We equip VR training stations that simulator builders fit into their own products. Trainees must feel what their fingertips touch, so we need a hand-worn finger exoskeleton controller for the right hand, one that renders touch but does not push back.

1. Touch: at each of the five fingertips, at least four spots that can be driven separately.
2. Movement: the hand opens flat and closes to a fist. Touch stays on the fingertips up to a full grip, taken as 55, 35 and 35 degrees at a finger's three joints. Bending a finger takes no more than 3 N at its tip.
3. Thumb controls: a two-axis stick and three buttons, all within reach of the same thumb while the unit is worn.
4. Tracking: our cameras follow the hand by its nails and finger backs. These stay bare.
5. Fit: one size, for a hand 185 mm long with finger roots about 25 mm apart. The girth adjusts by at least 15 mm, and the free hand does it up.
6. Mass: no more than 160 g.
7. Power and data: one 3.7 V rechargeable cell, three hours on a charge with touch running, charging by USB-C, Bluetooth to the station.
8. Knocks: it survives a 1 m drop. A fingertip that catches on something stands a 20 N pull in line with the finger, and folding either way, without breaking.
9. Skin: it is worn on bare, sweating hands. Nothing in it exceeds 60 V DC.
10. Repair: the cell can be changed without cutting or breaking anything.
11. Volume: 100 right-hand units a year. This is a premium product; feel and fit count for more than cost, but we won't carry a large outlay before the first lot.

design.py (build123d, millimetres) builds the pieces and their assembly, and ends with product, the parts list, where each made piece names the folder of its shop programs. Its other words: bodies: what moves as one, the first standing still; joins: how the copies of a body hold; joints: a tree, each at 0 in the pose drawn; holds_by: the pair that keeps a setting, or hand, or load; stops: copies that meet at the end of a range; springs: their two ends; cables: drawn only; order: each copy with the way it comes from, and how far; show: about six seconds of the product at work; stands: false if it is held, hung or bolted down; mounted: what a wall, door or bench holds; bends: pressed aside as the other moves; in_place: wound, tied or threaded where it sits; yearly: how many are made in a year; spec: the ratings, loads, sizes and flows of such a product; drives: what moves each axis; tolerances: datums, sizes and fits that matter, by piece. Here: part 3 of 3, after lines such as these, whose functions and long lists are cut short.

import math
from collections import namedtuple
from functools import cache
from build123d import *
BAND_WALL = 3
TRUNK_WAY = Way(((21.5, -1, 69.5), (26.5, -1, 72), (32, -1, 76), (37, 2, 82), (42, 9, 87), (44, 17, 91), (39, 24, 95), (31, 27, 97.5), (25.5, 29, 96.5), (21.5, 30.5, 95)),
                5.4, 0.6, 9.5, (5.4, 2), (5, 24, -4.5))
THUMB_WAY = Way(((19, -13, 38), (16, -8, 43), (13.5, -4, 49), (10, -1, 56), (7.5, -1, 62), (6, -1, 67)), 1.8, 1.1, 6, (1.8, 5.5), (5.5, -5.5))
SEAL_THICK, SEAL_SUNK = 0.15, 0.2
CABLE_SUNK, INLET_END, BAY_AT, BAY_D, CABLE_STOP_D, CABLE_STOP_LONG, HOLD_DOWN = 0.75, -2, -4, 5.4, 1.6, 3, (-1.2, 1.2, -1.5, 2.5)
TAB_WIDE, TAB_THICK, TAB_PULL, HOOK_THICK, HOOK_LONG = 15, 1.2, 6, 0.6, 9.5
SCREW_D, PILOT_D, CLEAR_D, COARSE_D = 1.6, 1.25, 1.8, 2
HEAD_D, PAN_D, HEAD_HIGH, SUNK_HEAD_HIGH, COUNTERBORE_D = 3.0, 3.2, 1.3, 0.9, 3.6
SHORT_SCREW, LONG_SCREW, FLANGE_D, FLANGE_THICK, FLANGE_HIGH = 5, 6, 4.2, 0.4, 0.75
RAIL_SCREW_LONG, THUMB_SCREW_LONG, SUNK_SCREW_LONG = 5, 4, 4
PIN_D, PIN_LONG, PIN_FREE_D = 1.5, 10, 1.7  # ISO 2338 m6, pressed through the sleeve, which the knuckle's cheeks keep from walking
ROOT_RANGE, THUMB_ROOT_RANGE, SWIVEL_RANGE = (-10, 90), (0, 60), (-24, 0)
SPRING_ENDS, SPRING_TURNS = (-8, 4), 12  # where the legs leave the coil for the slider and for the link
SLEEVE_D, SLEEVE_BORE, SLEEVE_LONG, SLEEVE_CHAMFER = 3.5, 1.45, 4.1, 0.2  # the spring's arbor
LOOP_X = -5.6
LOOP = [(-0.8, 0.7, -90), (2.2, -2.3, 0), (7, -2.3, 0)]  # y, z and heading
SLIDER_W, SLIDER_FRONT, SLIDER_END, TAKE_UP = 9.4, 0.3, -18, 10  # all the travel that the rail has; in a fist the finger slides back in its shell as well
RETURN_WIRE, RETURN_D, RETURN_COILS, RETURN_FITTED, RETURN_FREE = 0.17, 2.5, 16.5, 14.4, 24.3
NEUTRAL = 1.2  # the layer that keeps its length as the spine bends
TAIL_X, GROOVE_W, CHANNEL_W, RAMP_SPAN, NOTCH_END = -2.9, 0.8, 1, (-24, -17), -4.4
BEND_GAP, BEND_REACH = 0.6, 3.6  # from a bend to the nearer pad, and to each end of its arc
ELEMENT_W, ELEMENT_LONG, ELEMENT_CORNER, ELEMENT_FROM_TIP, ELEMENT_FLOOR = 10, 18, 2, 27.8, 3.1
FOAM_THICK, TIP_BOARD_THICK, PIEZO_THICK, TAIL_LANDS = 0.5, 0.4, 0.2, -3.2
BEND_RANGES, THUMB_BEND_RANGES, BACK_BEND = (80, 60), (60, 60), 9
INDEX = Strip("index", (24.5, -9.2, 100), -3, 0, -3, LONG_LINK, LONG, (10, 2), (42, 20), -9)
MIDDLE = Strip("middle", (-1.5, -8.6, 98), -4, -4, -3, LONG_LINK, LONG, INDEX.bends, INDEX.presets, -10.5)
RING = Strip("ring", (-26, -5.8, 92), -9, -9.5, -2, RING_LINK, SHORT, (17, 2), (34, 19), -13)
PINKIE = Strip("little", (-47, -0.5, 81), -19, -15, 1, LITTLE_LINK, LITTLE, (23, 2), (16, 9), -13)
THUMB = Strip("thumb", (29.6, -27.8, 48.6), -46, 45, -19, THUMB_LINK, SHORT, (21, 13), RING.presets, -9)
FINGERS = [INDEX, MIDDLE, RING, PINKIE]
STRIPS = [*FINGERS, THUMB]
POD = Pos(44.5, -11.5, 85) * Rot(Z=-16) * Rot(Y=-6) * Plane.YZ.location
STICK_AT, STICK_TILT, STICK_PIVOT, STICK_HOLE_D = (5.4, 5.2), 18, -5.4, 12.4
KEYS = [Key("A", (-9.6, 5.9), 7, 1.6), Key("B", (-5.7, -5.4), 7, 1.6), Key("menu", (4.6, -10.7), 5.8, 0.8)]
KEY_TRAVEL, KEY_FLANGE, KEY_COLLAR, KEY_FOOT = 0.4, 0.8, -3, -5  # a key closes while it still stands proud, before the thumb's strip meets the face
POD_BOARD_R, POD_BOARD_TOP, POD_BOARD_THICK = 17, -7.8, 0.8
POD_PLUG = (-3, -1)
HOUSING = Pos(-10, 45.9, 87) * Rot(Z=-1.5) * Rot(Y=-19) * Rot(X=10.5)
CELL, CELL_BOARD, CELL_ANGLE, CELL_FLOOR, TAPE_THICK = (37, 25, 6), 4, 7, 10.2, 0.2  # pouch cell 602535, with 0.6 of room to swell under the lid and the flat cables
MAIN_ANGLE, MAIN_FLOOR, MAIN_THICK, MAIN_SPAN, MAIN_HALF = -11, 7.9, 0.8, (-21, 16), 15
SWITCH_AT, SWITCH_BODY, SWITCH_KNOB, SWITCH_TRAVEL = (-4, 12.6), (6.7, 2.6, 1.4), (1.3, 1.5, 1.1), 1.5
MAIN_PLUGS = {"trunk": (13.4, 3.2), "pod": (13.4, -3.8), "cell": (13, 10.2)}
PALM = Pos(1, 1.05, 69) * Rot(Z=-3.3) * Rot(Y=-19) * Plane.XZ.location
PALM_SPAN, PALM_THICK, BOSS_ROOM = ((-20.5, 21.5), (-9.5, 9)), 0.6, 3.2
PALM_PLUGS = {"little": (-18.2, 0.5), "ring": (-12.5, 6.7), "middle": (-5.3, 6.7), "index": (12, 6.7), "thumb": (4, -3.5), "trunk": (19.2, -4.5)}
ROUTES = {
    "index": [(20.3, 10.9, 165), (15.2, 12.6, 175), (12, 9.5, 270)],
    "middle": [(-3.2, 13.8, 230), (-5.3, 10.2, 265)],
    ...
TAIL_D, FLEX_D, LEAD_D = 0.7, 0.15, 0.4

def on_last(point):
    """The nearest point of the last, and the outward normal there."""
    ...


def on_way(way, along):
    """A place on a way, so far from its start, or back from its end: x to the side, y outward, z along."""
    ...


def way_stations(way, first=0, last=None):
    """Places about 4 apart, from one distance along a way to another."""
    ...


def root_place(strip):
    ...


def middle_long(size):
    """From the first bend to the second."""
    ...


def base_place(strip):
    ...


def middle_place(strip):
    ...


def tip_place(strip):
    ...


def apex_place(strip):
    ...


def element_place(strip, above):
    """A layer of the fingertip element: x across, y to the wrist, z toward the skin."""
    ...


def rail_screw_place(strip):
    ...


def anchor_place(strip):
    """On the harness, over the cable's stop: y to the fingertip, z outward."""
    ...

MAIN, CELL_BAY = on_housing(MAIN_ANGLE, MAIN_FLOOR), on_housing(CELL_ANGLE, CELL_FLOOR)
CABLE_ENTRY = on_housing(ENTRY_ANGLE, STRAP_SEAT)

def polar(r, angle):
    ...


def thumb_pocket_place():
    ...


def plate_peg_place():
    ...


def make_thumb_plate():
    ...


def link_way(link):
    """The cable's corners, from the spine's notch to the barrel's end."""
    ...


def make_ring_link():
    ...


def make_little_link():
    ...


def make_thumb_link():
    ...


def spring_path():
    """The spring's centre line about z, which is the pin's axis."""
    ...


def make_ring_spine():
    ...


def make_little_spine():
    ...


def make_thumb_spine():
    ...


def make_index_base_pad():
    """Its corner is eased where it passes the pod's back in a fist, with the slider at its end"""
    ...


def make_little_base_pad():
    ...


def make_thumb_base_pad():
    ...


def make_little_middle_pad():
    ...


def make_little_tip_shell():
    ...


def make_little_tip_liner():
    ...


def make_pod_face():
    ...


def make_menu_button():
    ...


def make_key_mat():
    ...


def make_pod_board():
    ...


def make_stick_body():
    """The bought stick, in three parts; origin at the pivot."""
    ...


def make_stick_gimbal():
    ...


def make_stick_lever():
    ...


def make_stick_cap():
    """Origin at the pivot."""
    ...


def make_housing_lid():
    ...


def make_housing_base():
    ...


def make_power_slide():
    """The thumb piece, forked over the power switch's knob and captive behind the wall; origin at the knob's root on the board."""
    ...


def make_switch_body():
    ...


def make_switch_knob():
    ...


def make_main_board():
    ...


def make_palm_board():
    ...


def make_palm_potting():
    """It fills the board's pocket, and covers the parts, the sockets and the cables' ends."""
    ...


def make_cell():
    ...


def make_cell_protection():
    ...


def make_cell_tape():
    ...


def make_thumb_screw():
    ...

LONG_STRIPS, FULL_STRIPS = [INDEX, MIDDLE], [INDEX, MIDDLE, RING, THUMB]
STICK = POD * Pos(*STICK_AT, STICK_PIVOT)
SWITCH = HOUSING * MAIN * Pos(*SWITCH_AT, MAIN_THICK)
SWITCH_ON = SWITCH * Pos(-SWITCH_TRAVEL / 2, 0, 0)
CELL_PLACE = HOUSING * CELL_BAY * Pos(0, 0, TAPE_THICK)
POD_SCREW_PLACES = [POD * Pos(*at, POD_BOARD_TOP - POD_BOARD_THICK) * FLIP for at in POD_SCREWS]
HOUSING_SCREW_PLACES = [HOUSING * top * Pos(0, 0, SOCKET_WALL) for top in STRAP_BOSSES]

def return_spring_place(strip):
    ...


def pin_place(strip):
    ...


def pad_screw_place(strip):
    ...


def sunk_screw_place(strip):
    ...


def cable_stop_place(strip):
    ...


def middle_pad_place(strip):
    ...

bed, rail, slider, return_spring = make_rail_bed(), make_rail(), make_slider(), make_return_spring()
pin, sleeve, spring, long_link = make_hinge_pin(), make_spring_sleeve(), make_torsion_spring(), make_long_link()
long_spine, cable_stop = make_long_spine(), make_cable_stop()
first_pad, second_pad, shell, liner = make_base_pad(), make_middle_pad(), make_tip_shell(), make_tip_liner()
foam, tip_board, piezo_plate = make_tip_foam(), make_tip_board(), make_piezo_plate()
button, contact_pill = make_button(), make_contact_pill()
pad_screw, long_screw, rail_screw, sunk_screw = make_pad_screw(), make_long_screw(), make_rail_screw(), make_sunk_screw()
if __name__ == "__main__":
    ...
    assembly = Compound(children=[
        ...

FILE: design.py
        Location() * make_thumb_plate(),  # Thumb plate-1
        PALM * make_palm_board(),  # Palm board-1
        PALM * make_palm_potting(),  # Palm potting-1
        *[cable_stop_place(s) * cable_stop for s in STRIPS],  # Cable stop
        *[root_place(s) * bed for s in STRIPS],  # Rail bed
        *[root_place(s) * rail for s in STRIPS],  # Rail
        *[rail_screw_place(s) * rail_screw for s in FINGERS],  # Rail screw
        rail_screw_place(THUMB) * make_thumb_screw(),  # Thumb rail screw-1
        *[sunk_screw_place(s) * sunk_screw for s in STRIPS],  # Sunk screw
        *[root_place(s) * slider for s in STRIPS],  # Slider
        *[return_spring_place(s) * return_spring for s in STRIPS],  # Return spring
        *[pin_place(s) * Pos(0, 0, -PIN_LONG / 2) * pin for s in STRIPS],  # Hinge pin
        *[pin_place(s) * sleeve for s in STRIPS],  # Spring sleeve
        *[pin_place(s) * spring for s in STRIPS],  # Torsion spring
        *[root_place(s) * long_link for s in LONG_STRIPS],  # Long link
        root_place(RING) * make_ring_link(),  # Ring link-1
        root_place(PINKIE) * make_little_link(),  # Little link-1
        root_place(THUMB) * make_thumb_link(),  # Thumb link-1
        *[base_place(s) * long_spine for s in LONG_STRIPS],  # Long spine
        base_place(RING) * make_ring_spine(),  # Ring spine-1
        base_place(PINKIE) * make_little_spine(),  # Little spine-1
        base_place(THUMB) * make_thumb_spine(),  # Thumb spine-1
        base_place(INDEX) * make_index_base_pad(),  # Index base pad-1
        *[base_place(s) * first_pad for s in (MIDDLE, RING)],  # Base pad
        base_place(THUMB) * make_thumb_base_pad(),  # Thumb base pad-1
        base_place(PINKIE) * make_little_base_pad(),  # Little base pad-1
        *[pad_screw_place(s) * pad_screw for s in STRIPS],  # Pad screw
        *[middle_pad_place(s) * second_pad for s in FULL_STRIPS],  # Middle pad
        middle_pad_place(PINKIE) * make_little_middle_pad(),  # Little middle pad-1
        *[apex_place(s) * shell for s in FULL_STRIPS],  # Tip shell
        apex_place(PINKIE) * make_little_tip_shell(),  # Little tip shell-1
        *[element_place(s, 0) * foam for s in STRIPS],  # Tip foam
        *[element_place(s, FOAM_THICK) * tip_board for s in STRIPS],  # Tip board
        *[element_place(s, FOAM_THICK + TIP_BOARD_THICK) * piezo_plate for s in STRIPS],  # Piezo plate
        *[apex_place(s) * liner for s in FULL_STRIPS],  # Tip liner
        apex_place(PINKIE) * make_little_tip_liner(),  # Little tip liner-1
        POD * make_pod_face(),  # Pod face-1
        POD * Pos(0, 0, POD_BOARD_TOP - POD_BOARD_THICK) * make_pod_board(),  # Pod board-1
        POD * Pos(0, 0, POD_BOARD_TOP) * make_key_mat(),  # Key mat-1
        *[POD * Pos(*key.at, POD_BOARD_TOP + KEY_TRAVEL) * contact_pill for key in KEYS],  # Contact pill
        *[POD * Pos(key.at) * button for key in KEYS[:2]],  # Button
        POD * Pos(KEYS[2].at) * make_menu_button(),  # Menu button-1
        STICK * make_stick_body(),  # Stick body-1
        STICK * make_stick_gimbal(),  # Stick gimbal-1
        STICK * make_stick_lever(),  # Stick lever-1
        STICK * make_stick_cap(),  # Stick cap-1
        *[place * long_screw for place in POD_SCREW_PLACES],  # Pod screw
        HOUSING * make_housing_base(),  # Housing base-1
        HOUSING * make_housing_lid(),  # Housing lid-1
        HOUSING * MAIN * make_main_board(),  # Main board-1
        HOUSING * CELL_BAY * make_cell_tape(),  # Cell tape-1
        CELL_PLACE * make_cell(),  # Cell-1
        CELL_PLACE * make_cell_protection(),  # Cell protection-1
        SWITCH * make_switch_body(),  # Power switch-1
        SWITCH_ON * make_switch_knob(),  # Power switch knob-1
        SWITCH_ON * Pos(0, SWITCH_BODY[1] / 2, 0.05) * make_power_slide(),  # Power slide-1
        *[place * long_screw for place in HOUSING_SCREW_PLACES],  # Housing screw
    ])

# ---------------------------------------------------------------- The product
def spot(place, point=(0, 0, 0)):
    return [round(v, 3) for v in (place * Pos(point)).position]


def way(place, direction):
    return [round(v, 4) for v in ((place * Pos(direction)).position - place.position).normalized()]


def put(copies, place, direction, travel):
    return {"put": copies if isinstance(copies, list) else [copies], "from": way(place, direction), "travel": travel}


Names = namedtuple("Names", "bed rail rail_screw sunk_screw slider returner pin sleeve spring pad_screw foam board piezo cable_stop link spine base_pad middle_pad shell liner")


def names(strip):
    """The copies of one strip."""
    n, own_name = STRIPS.index(strip) + 1, strip.name.capitalize()
    every = [f"{kind}-{n}" for kind in ("Rail bed", "Rail", "Rail screw", "Sunk screw", "Slider", "Return spring", "Hinge pin", "Spring sleeve", "Torsion spring", "Pad screw",
                                       "Tip foam", "Tip board", "Piezo plate", "Cable stop")]
    own = [f"Long {kind}-{n}" if strip in LONG_STRIPS else f"{own_name} {kind}-1" for kind in ("link", "spine")]
    base = f"{own_name} base pad-1" if strip in (INDEX, PINKIE, THUMB) else f"Base pad-{n - 1}"
    sized = [f"Little {kind}-1" if strip is PINKIE else f"{kind.capitalize()}-{FULL_STRIPS.index(strip) + 1}" for kind in ("middle pad", "tip shell", "tip liner")]
    found = Names(*every, *own, base, *sized)
    return found._replace(rail_screw="Thumb rail screw-1") if strip is THUMB else found


def base_body(strip):
    return f"{strip.name} base" if strip.link.swivels else f"{strip.name} link"


def strip_bodies(strip):
    c = names(strip)
    found = {f"{strip.name} slider": [c.slider, c.returner, c.pin, c.sleeve, c.spring], f"{strip.name} link": [c.link, c.pad_screw]}
    found.setdefault(base_body(strip), []).extend([c.spine, c.base_pad])
    return found | {f"{strip.name} middle": [c.middle_pad], f"{strip.name} tip": [c.shell, c.foam, c.board, c.piezo, c.liner]}


def strip_joins(strip):
    """The spine is bonded, with polyurethane adhesive, only at its studs and behind the foot's end; the piezo plate only by its frame, with a film that conducts through its thickness alone."""
    c = names(strip)
    glued = [(c.base_pad, c.spine), (c.middle_pad, c.spine), (c.shell, c.spine), (c.foam, c.shell), (c.board, c.foam), (c.piezo, c.board), (c.liner, c.piezo), (c.liner, c.shell)]
    return [[c.pin, c.sleeve, "press"], *([a, b, "glue"] for a, b in glued)]


def bend_spans(strip):
    return [[-BACK_BEND - drawn, full - drawn] for drawn, full in zip(strip.bends, THUMB_BEND_RANGES if strip is THUMB else BEND_RANGES)]


def strip_joints(strip):
    """The curling finger pushes the slider down its rail, and the spring brings it back as the root opens."""
    c, n, root, screw, spans = names(strip), strip.name, root_place(strip), pad_screw_place(strip), bend_spans(strip)
    hinge = lambda place, y=0: {"type": "hinge", "at": spot(place, (0, y, 0)), "axis": way(place, (1, 0, 0))}
    swivel = {"name": f"{n} swivel", "type": "hinge", "on": f"{n} link", "moves": base_body(strip), "at": spot(screw), "axis": way(screw, (0, 0, 1)), "range": list(SWIVEL_RANGE),
              "after": {f"{n} first bend": -20}, "holds_by": "hand"}
    return [
        {"name": f"{n} take-up", "type": "slide", "on": "frame", "moves": f"{n} slider", "at": spot(root), "axis": way(root, (0, 0, -1)), "range": [0, TAKE_UP],
         "after": {f"{n} root": 45}},
        {"name": f"{n} root", "on": f"{n} slider", "moves": f"{n} link", **hinge(root), "range": list(strip.link.span)},
        *([swivel] if strip.link.swivels else []),
        {"name": f"{n} first bend", "on": base_body(strip), "moves": f"{n} middle", **hinge(middle_place(strip), NEUTRAL), "range": spans[0], "flexes": c.spine},
        {"name": f"{n} second bend", "on": f"{n} middle", "moves": f"{n} tip", **hinge(tip_place(strip), NEUTRAL), "range": spans[1], "flexes": c.spine},
    ]


def strip_stops(strip):
    c = names(strip)
    return [
        {"joint": f"{strip.name} take-up", "at": 0, "between": [c.slider, c.bed]},
        {"joint": f"{strip.name} take-up", "at": TAKE_UP, "between": [c.slider, c.rail]},
        *({"joint": f"{strip.name} root", "at": end, "between": [c.link, c.slider]} for end in strip.link.span),
        *({"joint": f"{strip.name} swivel", "at": end, "between": [c.base_pad, c.link]} for end in SWIVEL_RANGE if strip.link.swivels),
    ]


def strip_springs(strip):
    c, n, (first, _, second), coil = names(strip), strip.name, spring_path(), return_spring_place(strip)
    return [
        {"copy": c.spring, "from": [f"{n} slider", spot(pin_place(strip), first @ 0)], "to": [f"{n} link", spot(pin_place(strip), second @ 1)]},
        {"copy": c.returner, "from": ["frame", spot(coil)], "to": [f"{n} slider", spot(coil, (0, 0, RETURN_FITTED))]},
    ]


def strip_order(strip):
    """A strip is built on the bench, its cable laid in the spine's groove before the pads cover it, and then screwed to the palm cover or the thumb plate."""
    c, n = names(strip), strip.name
    root, base, middle, tip = root_place(strip), base_place(strip), middle_place(strip), tip_place(strip)
    skin, (first_leg, second_leg) = (0, 1, 0), ((0, *polar(1, end + 90)) for end in SPRING_ENDS)
    return [
        {"group": f"{n} fingertip", "steps": [{"put": [c.shell]}, *(put(copy, tip, skin, 10) for copy in (c.foam, c.board, c.piezo, c.liner))]},
        {"group": f"{n} spine", "steps": [{"put": [c.spine]}, put(f"@{n} fingertip", tip, skin, 10), put(c.middle_pad, middle, skin, 10), put(c.base_pad, base, skin, 10)]},
        {"group": f"{n} coil", "steps": [{"put": [c.sleeve]}, put(c.spring, root, (1, 0, 0), 6)]},
        {"group": f"{n} strip", "steps": [
            {"put": [c.slider]}, put(c.returner, root, skin, 8), put(c.rail, root, (0, 0, -1), 25), put(c.bed, root, skin, 6), put(f"@{n} coil", root, first_leg, 12),
            put(c.link, root, second_leg, 12), put(c.pin, root, (1, 0, 0), 12), put(f"@{n} spine", base, skin, 6), put(c.pad_screw, base, skin, 10)]},
    ]


def strip_mounting(strip):
    return [put(f"@{strip.name} strip", root_place(strip), (0, -1, 0), 20), put(names(strip).sunk_screw, root_place(strip), (0, 1, 0), 8)]


def cable_anchoring(strip):
    return put(names(strip).cable_stop, anchor_place(strip), (0, 0, 1), 4)


def rail_screwing(strip):
    return put(names(strip).rail_screw, root_place(strip), (0, 1, 0), 8)


def through(body, place, point, direction):
    return [body, spot(place, point), way(place, direction)]


def palm_plug(name, direction, leaves=False):
    """At the mouth of a socket that a cable enters along direction, or leaves."""
    return through("frame", PALM, Vector(*PALM_PLUGS[name], PALM_THICK + 0.5) + Vector(direction) * (1.5 if leaves else -1.5), direction)


def in_way(line, along, high, climb=0):
    """A cable point on a way, high over the skin side."""
    return through("frame", on_way(line, along), (0, high - BAND_WALL, 0), (0, climb, 1))


def in_groove(line, first, last, high):
    return [through("frame", place, (0, high - BAND_WALL, 0), (0, 0, 1)) for place in way_stations(line, first, last)]


def under_cover(x, y, heading):
    """A cable point that lies on the harness or on the palm board."""
    z, outward = 0, Plane(PALM).z_dir
    for _ in range(3):
        point = (PALM * Pos(x, y, z)).position
        here, normal = on_last(point)
        z += (here - point).dot(normal) / outward.dot(normal)
    (x0, x1), (_, y1) = PALM_SPAN
    if x0 - 1 < x < x1 + 1 and y < y1 + 1:
        z, normal = PALM_THICK, outward
    flat = Vector(way(PALM, polar(1, heading)))
    return through("frame", Pos((PALM * Pos(x, y, z)).position + normal * (TAIL_D / 2 + 0.15)), (0, 0, 0), flat - normal * flat.dot(normal))


def cable(d, points):
    """Eight cores in one jacket."""
    return {"d": d, "finish": "#c5ccd6 plastic", "through": points}


def tail(strip):
    """From a fingertip element along the spine and the link, round the pin's end, and through its stop to the palm board."""
    n, size, down, root = strip.name, strip.size, (0, 0, -1), root_place(strip)
    apex, (notch, keeper, beside) = BEND_GAP + size.tip, link_way(strip.link)
    points = [
        through(f"{n} tip", tip_place(strip), (TAIL_X, ELEMENT_FLOOR + FOAM_THICK - 0.4, apex + RAMP_SPAN[1] - 0.5), down),
        *(through(f"{n} tip", tip_place(strip), (TAIL_X, NEUTRAL, z), down) for z in (apex + RAMP_SPAN[0] + 0.5, BEND_REACH)),
        *(through(f"{n} middle", middle_place(strip), (TAIL_X, NEUTRAL, z), down) for z in (middle_long(size) - BEND_REACH, BEND_REACH)),
        *(through(base_body(strip), base_place(strip), (TAIL_X, NEUTRAL, z), down) for z in (BEND_GAP - BEND_REACH, NOTCH_END)),
        through(base_body(strip), root, notch, keeper - notch),
        through(f"{n} link", root, keeper, (keeper - notch).normalized() + (beside - keeper).normalized()),
        through(f"{n} link", root, beside, (beside - keeper).normalized() + down),
        *(through(f"{n} slider", root, (LOOP_X - 0.2, y, z), (0, *polar(1, heading))) for y, z, heading in LOOP),
        *(through("frame", anchor_place(strip), (0, y, -CABLE_SUNK), (0, -1, 0)) for y in (CABLE_STOP_LONG + 0.5, -CABLE_STOP_LONG / 2)),
    ]
    if strip is THUMB:
        pocket = [through("frame", thumb_pocket_place(), (x, y, -CABLE_SUNK), polar(1, heading)) for x, y, heading in ROUTES[n]]
        return cable(TAIL_D, [*points, *pocket, *in_groove(THUMB_WAY, 9, -8.5, 0.65), palm_plug(n, (0, 1, 0))])
    return cable(TAIL_D, [*points, *(under_cover(*point) for point in ROUTES[n]), palm_plug(n, (1, 0, 0) if strip is PINKIE else (0, -1, 0))])


def into_housing(plug, layer_up):
    """Up through strap and base, and over the cell."""
    entry, bay = HOUSING * CABLE_ENTRY, HOUSING * CELL_BAY
    over, (x, y) = TAPE_THICK + CELL[2] + 0.25 + layer_up, MAIN_PLUGS[plug]
    return [
        through("frame", entry, (layer_up, 0, -0.5), (0, 0, 1)),
        through("frame", entry, (layer_up, 0, 4), (0, 0, 1)),
        through("frame", bay, (CELL[0] / 2 - 0.5, 0, over), (-1, 0, 0)),
        through("frame", bay, (3 - CELL[0] / 2, y, over), (-1, 0, 0)),
        through("frame", HOUSING * MAIN, (x + 1.5, y, MAIN_THICK + 0.5), (-1, 0, 0)),
    ]


def trunk():
    start, _, end = TRUNK_WAY.slots
    down = [palm_plug("trunk", (1, 0, 0), leaves=True), in_way(TRUNK_WAY, start, BAND_WALL / 2 + 0.5, -6)]
    return cable(FLEX_D, [*down, *in_groove(TRUNK_WAY, start + 2, end - 1.8, 0.3), *into_housing("trunk", 0)])


def pod_cable():
    """It lies on the trunk from the pod on."""
    _, start, end = TRUNK_WAY.slots
    plug = [through("frame", POD, (along, POD_PLUG[1], POD_BOARD_TOP - POD_BOARD_THICK - 0.5), (1, 0, 0)) for along in (POD_PLUG[0] + 1.5, 9)]
    return cable(FLEX_D, [*plug, in_way(TRUNK_WAY, start, BAND_WALL - 0.5, -6), *in_groove(TRUNK_WAY, start + 2, end - 2, 0.48), *into_housing("pod", 0.2)])


def cell_lead(y, finish):
    x, at = MAIN_PLUGS["cell"]
    return {"d": LEAD_D, "finish": finish, "through": [
        through("frame", CELL_PLACE, (-CELL[0] / 2, at + y - 1.5, CELL[2] / 2 + 1), (-1, 0, 0)), through("frame", HOUSING * MAIN, (x + 2, at + y, MAIN_THICK + 1.5), (-1, 0, 0))]}


SHELL, DARK, LINER = "#c5ccd6 plastic", "#45484e plastic", "#77747a rubber"
PRINTED = {
    SHELL: ("PA12", ["Harness", "Palm cover", "Thumb plate", "Long link", "Ring link", "Little link", "Thumb link", "Base pad", "Index base pad", "Little base pad", "Thumb base pad",
                     "Middle pad", "Little middle pad", "Tip shell", "Little tip shell", "Pod face", "Housing base", "Housing lid", "Power slide"]),
    DARK: ("PA12", ["Button", "Menu button", "Stick cap"]),
}
SPINES = [f"{kind} spine" for kind in ("Long", "Ring", "Little", "Thumb")]
STICK_UNIT = "low-profile two-axis thumb stick, self-centring, 2 x 10 kOhm potentiometer, 3.3 V, 15 x 15"
SWITCH_UNIT = "slide switch PCM12 SPDT, 6 V 0.3 A"
CELL_UNIT = "rechargeable lithium pouch cell 602535, 3.7 V, 0.5 Ah, 6 x 25 x 37, with protection board and thermistor"
KEY_COPIES = ["Button-1", "Button-2", "Menu button-1"]


def made(name, material, finish, **more):
    return {name: {"folder": name.lower().replace(" ", "_"), "material": material, "finish": finish, **more}}


def pieces():
    found = {}
    for finish, (material, kinds) in PRINTED.items():
        for name in kinds:
            found |= made(name, material, finish)
    for name in SPINES:
        found |= made(name, "rubber PU", "#b4bcc8 rubber", flexible=True)
    for name in ("Tip board", "Palm board", "Pod board", "Main board"):
        found |= made(name, "FR4", "green")
    found |= made("Torsion spring", "stainless spring steel 301", "stainless steel", flexible=True) | made("Spring sleeve", "acetal (POM)", "white plastic")
    found |= made("Return spring", "stainless steel 304", "stainless steel") | made("Tip foam", "foam", "black foam") | made("Cell tape", "foam", "black foam")
    found |= made("Tip liner", "rubber NBR", LINER) | made("Little tip liner", "rubber NBR", LINER) | made("Key mat", "silicone", "#d8d8d8 rubber")
    found |= made("Rail", "stainless steel 303", "#c5ccd6 paint") | made("Rail bed", "stainless steel 304", "#e6f5ec paint")
    found |= made("Slider", "aluminium", "aluminium")  # printed from powder, blasted and anodised
    sunk_thread = {"male": True, "d": SCREW_D, "pitch": 0.35, "from": [0, 0, -SUNK_HEAD_HIGH], "to": [0, 0, -SUNK_SCREW_LONG]}
    pad_thread = {"male": True, "d": SCREW_D, "pitch": -0.67, "from": [0, 0, 0], "to": [0, 0, -SHORT_SCREW]}
    seal = lambda wide, grams: {"bought": f"self-adhesive polyurethane film tape {wide} x {SEAL_THICK}, medical grade", "material": "TPU", "finish": SHELL, "grams": grams, "flexible": True}
    return found | {name: {"bought": f"TAPPING {SCREW_D}x{LONG_SCREW}"} for name in ("Pod screw", "Housing screw")} | {
        # The screws in the rails come with a nylon locking patch.
        "Rail screw": {"bought": f"ISO7045 M{SCREW_D}x{RAIL_SCREW_LONG}", "material": "stainless steel 304", "finish": "stainless steel"},
        "Thumb rail screw": {"bought": f"ISO7045 M{SCREW_D}x{THUMB_SCREW_LONG}", "material": "stainless steel 304", "finish": "stainless steel"},
        "Sunk screw": {"bought": f"countersunk screw ISO 7046 M{SCREW_D}x{SUNK_SCREW_LONG}, with locking patch", "material": "stainless steel 304", "finish": "stainless steel", "grams": 0.07, "threads": [sunk_thread]},
        "Hinge pin": {"bought": f"ISO2338 {PIN_D}x{PIN_LONG}", "material": "stainless steel 303", "finish": "stainless steel"},
        "Pad screw": {"bought": f"flange-head screw for plastics {SCREW_D}x{SHORT_SCREW}", "material": "stainless steel 304", "finish": "stainless steel", "grams": 0.12, "threads": [pad_thread]},
        "Trunk seal": seal(TRUNK_WAY.seal, 0.1),
        "Thumb seal": seal(THUMB_WAY.seal, 0.04),
        "Cable stop": {"bought": f"adhesive-lined heat-shrink sleeve 3:1, {CABLE_STOP_LONG} long", "material": "HDPE", "finish": "black plastic", "grams": 0.005},
        "Palm potting": {"bought": "neutral-cure silicone potting compound, non-slumping, peels off for repair", "material": "silicone", "finish": "#d8d8d8 rubber", "grams": 1.2},
        "Band tab": {"bought": f"elastic loop tape {TAB_WIDE} x {TAB_THICK}, stretches 80 %", "material": "fabric", "finish": "#c5ccd6 fabric", "grams": 0.35},
        "Hook pad": {"bought": f"self-adhesive low-profile hook tape {TAB_WIDE} x {HOOK_THICK}", "material": "PA6", "finish": SHELL, "grams": 0.05, "flexible": True},
        "Piezo plate": {"bought": "piezo bender array PZT-5H, 9.4 x 17.4, 2 x 3 two-layer tongues of 24 nF with pips, common shim to the skin, sealed in film, 60 V",
                        "material": "ceramic", "finish": "#55535a plastic", "grams": 0.2},
        "Contact pill": {"bought": "carbon contact pill 3 x 0.5", "material": "silicone", "finish": "black rubber", "grams": 0.005},
        "Stick body": {"bought": STICK_UNIT, "material": "PBT-GF30", "finish": "black plastic", "grams": 1.6},
        "Stick gimbal": {"bought": STICK_UNIT, "material": "acetal (POM)", "finish": "black plastic", "grams": 0.1},
        "Stick lever": {"bought": STICK_UNIT, "material": "acetal (POM)", "finish": "black plastic", "grams": 0.1},
        "Power switch": {"bought": SWITCH_UNIT, "material": "PBT-GF30", "finish": "stainless steel", "grams": 0.05},
        "Power switch knob": {"bought": SWITCH_UNIT, "material": "PA6", "finish": "black plastic", "grams": 0.01},
        "Cell": {"bought": CELL_UNIT, "material": "aluminium", "finish": "aluminium", "grams": 8.9},
        "Cell protection": {"bought": CELL_UNIT, "material": "FR4", "finish": "yellow plastic", "grams": 0.8},
    }


def grip(share):
    """All five strips, closed by a share of a grip; the sliders take up the length."""
    fingers = {f"{s.name} {joint}": full * share for s in FINGERS for joint, full in (("root", 48), ("first bend", 22), ("second bend", 15), ("take-up", TAKE_UP - 1))}
    return fingers | {f"thumb {joint}": full * share for joint, full in (("root", 14), ("first bend", 5), ("second bend", 10), ("take-up", 2))}


def thumb_at(*angles):
    return dict(zip(("thumb root", "thumb swivel", "thumb first bend", "thumb second bend"), angles))


def key_press(name, swivel, first, second, stroke):
    """The thumb comes over a key, meets it, and closes it with the last degrees of its first bend."""
    at = lambda short, down: thumb_at(0, swivel, first - short, second) | {f"{name} key": down}
    steps = ((8, 0, 0.4), (stroke, 0, 0.15), (0, KEY_TRAVEL, 0.15), (stroke, 0, 0.15), (8, 0, 0.15))
    return [{"move": at(short, down), "seconds": seconds} for short, down, seconds in steps]


OVER_STICK, ON_STICK, STICK_PUSHED = thumb_at(0, -22, -18, 20), thumb_at(0, -23.7, -13.3, 24.8), thumb_at(0, -23.7, -13, 30)


product = {
    "name": "Hand-worn haptic VR controller, right hand",
    "yearly": 100,
    "pieces": pieces(),
    "bodies": {
        "frame": ["Harness-1"],
        **{name: copies for strip in STRIPS for name, copies in strip_bodies(strip).items()},
        "stick gimbal": ["Stick gimbal-1"],
        "stick": ["Stick lever-1", "Stick cap-1"],
        **{f"{key.name} key": [copy] for key, copy in zip(KEYS, KEY_COPIES)},
        "power": ["Power switch knob-1", "Power slide-1"],
    },
    "joins": [
        # Palm board, cell, foam, seals and hook pad stick by tape, which peels off for a change
        ["Palm board-1", "Harness-1", "glue"], ["Palm potting-1", "Palm board-1", "glue"], ["Cell tape-1", "Housing base-1", "glue"], ["Cell-1", "Cell tape-1", "glue"],
        ["Trunk seal-1", "Harness-1", "glue"], ["Thumb seal-1", "Harness-1", "glue"], ["Hook pad-1", "Harness-1", "glue"], ["Band tab-1", "Housing base-1", "sew"],
        ["Pod face-1", "Harness-1", "snap"], ["Housing lid-1", "Housing base-1", "snap"],
        ["Cell protection-1", "Cell-1", "solder"],
        ["Stick body-1", "Pod board-1", "solder"], ["Power switch-1", "Main board-1", "solder"], ["Stick cap-1", "Stick lever-1", "press"],
        *([f"Contact pill-{n + 1}", "Key mat-1", "overmould"] for n in range(len(KEYS))),
        *(join for strip in STRIPS for join in strip_joins(strip)),
    ],
    "joints": [
        *(joint for strip in STRIPS for joint in strip_joints(strip)),
        # The stick's own spring centres it
        {"name": "stick tilt", "type": "hinge", "on": "frame", "moves": "stick gimbal", "at": spot(STICK), "axis": way(POD, (1, 0, 0)), "range": [-STICK_TILT, STICK_TILT], "holds_by": "hand"},
        {"name": "stick lean", "type": "hinge", "on": "stick gimbal", "moves": "stick", "at": spot(STICK), "axis": way(POD, (0, 1, 0)), "range": [-STICK_TILT, STICK_TILT], "holds_by": "hand"},
        *({"name": f"{key.name} key", "type": "slide", "on": "frame", "moves": f"{key.name} key", "at": spot(POD, key.at), "axis": way(POD, (0, 0, -1)), "range": [0, KEY_TRAVEL]} for key in KEYS),
        {"name": "power", "type": "slide", "on": "frame", "moves": "power", "at": spot(SWITCH_ON), "axis": way(SWITCH, (1, 0, 0)), "range": [0, SWITCH_TRAVEL], "holds_by": ["Power switch-1", "Power switch knob-1"]},
    ],
    "stops": [stop for strip in STRIPS for stop in strip_stops(strip)],
    "springs": [spring for strip in STRIPS for spring in strip_springs(strip)],
    "bends": [["Key mat-1", copy] for copy in KEY_COPIES],
    # Rails: the cell gives 3.7 V at up to 0.135 A (0.16 A when nearly empty) through the power switch; USB-C charges it with 0.2 A from 5 V.
    # 3.3 V, 30 mA from the regulator: radio module, status lamp, stick, keys and the segment drivers' logic.
    # 52 V from the boost converter, which the radio module enables and watches, behind a 0.35 A fuse and 220 ohms: the two 16-way segment drivers
    # on the palm board and their 5.6 V bias. All thirty segments at 200 Hz would take 7.5 mA; the radio module runs at most four a fingertip, with 5 mA.
    # Each fingertip element: six segments and a common, by its round cable to the palm board. Trunk: 52 V, 3.3 V, ground, data, clock, latch, polarity.
    # Pod cable: 3.3 V, ground, the stick's two wipers, three keys. Every cable ends in a stiffened tab for its 8-way socket. The power switch stops all but the charger.
    "cables": [*map(tail, STRIPS), trunk(), pod_cable(), cell_lead(-0.8, "red rubber"), cell_lead(0, "white rubber"), cell_lead(0.8, "black rubber")],
    # The contact pills are moulded into the key mat
    "order": [
        {"put": ["Harness-1"]},
        put("Palm board-1", PALM, (0, 0, 1), 10),  # the trunk is plugged into it, and threaded through its slot
        {"group": "keys", "steps": [{"put": ["Key mat-1"]}, put([f"Contact pill-{n + 1}" for n in range(len(KEYS))], POD, (0, 0, -1), 4)]},
        {"group": "pod circuit", "steps": [{"put": ["Pod board-1"]}, put(["Stick body-1", "Stick gimbal-1", "Stick lever-1"], POD, (0, 0, 1), 10)]},
        {"group": "pod", "steps": [
            {"put": ["Pod face-1"]}, put(KEY_COPIES, POD, (0, 0, -1), 12), put("@keys", POD, (0, 0, -1), 8), put("Stick cap-1", POD, (0, 0, -1), 16), put("@pod circuit", POD, (0, 0, -1), 14),
            put(["Pod screw-1", "Pod screw-2"], POD, (0, 0, -1), 12)]},
        put("@pod", POD, (0, 0, 1), 20),  # its cable is plugged in first, and drawn through its slot
        *(step for strip in STRIPS for step in strip_order(strip)),
        {"group": "thumb", "steps": [{"put": ["Thumb plate-1"]}, *strip_mounting(THUMB)]},
        cable_anchoring(THUMB), put("@thumb", plate_peg_place(), (0, 0, 1), 15), rail_screwing(THUMB),  # its cable goes through both slots to the open board
        {"put": ["Thumb seal-1"], "from": way(on_way(THUMB_WAY, 17), (0, -1, 0)), "travel": 8},
        {"group": "fingers", "steps": [{"put": ["Palm cover-1"]}, *(step for strip in FINGERS for step in strip_mounting(strip))]},
        *map(cable_anchoring, FINGERS),  # the cover stands open on its loops while the four cables are plugged in and potted
        {"put": ["Palm potting-1"], "in_place": "poured"},
        put("@fingers", POD, (-1, 0, 0), 35), *map(rail_screwing, FINGERS),
        {"put": ["Trunk seal-1"], "from": way(HOUSING, (-1, 0.1, 0)), "travel": 30},
        put("Housing base-1", HOUSING, (0, 1, 0), 15), put(["Housing screw-1", "Housing screw-2"], HOUSING, (0, 1, 0), 10),
        put("Hook pad-1", HOUSING, (-1, 0, 0), 8), {"put": ["Band tab-1"], "in_place": "threaded"},
        {"group": "main circuit", "steps": [
            {"put": ["Main board-1"]}, put(["Power switch-1", "Power switch knob-1"], SWITCH, (0, 0, 1), 6), put("Power slide-1", SWITCH, (0, 1, 0), 6)]},
        put("@main circuit", HOUSING * MAIN, (0, 0, 1), 12), put("Cell tape-1", CELL_PLACE, (0, 0, 1), 8), put(["Cell-1", "Cell protection-1"], CELL_PLACE, (0, 0, 1), 12),
        put("Housing lid-1", HOUSING * MAIN, (0, 0, 1), 25),  # cell, trunk and pod cable are plugged in under it
    ],
    "show": [
        {"move": grip(1), "seconds": 1.2},
        {"move": grip(0), "seconds": 1},
        *key_press("B", -13.4, 25.6, -16, 2),
        *key_press("A", -16.1, 17.4, 1.2, 1),
        {"move": OVER_STICK, "seconds": 0.3},
        {"move": ON_STICK, "seconds": 0.3},
        {"move": STICK_PUSHED | {"stick lean": -STICK_TILT}, "seconds": 0.4},
        {"move": thumb_at(0, -23.7, -13.9, 23) | {"stick lean": 0, "stick tilt": 12}, "seconds": 0.4},
        {"move": thumb_at(0, 0, 0, 0) | {"stick tilt": 0}, "seconds": 0.7},
    ],
    # The sleeve's grip alone keeps the hinge pin in, so its bore is gauged.
    "tolerances": {"Spring sleeve": {"general": "ISO 2768-mK", "features": [{"at": [0, 0, 0], "d": SLEEVE_BORE, "size": "H9"}]}},
    "drives": [],  # the wearer moves every axis
    "stands": False,
    "mounted": ["Harness-1"],
    "spec": {"grams": 145, "volts": 3.7, "run_hours": 3, "use": "held, worn on the hand, portable", "drop_mm": 1000},
}
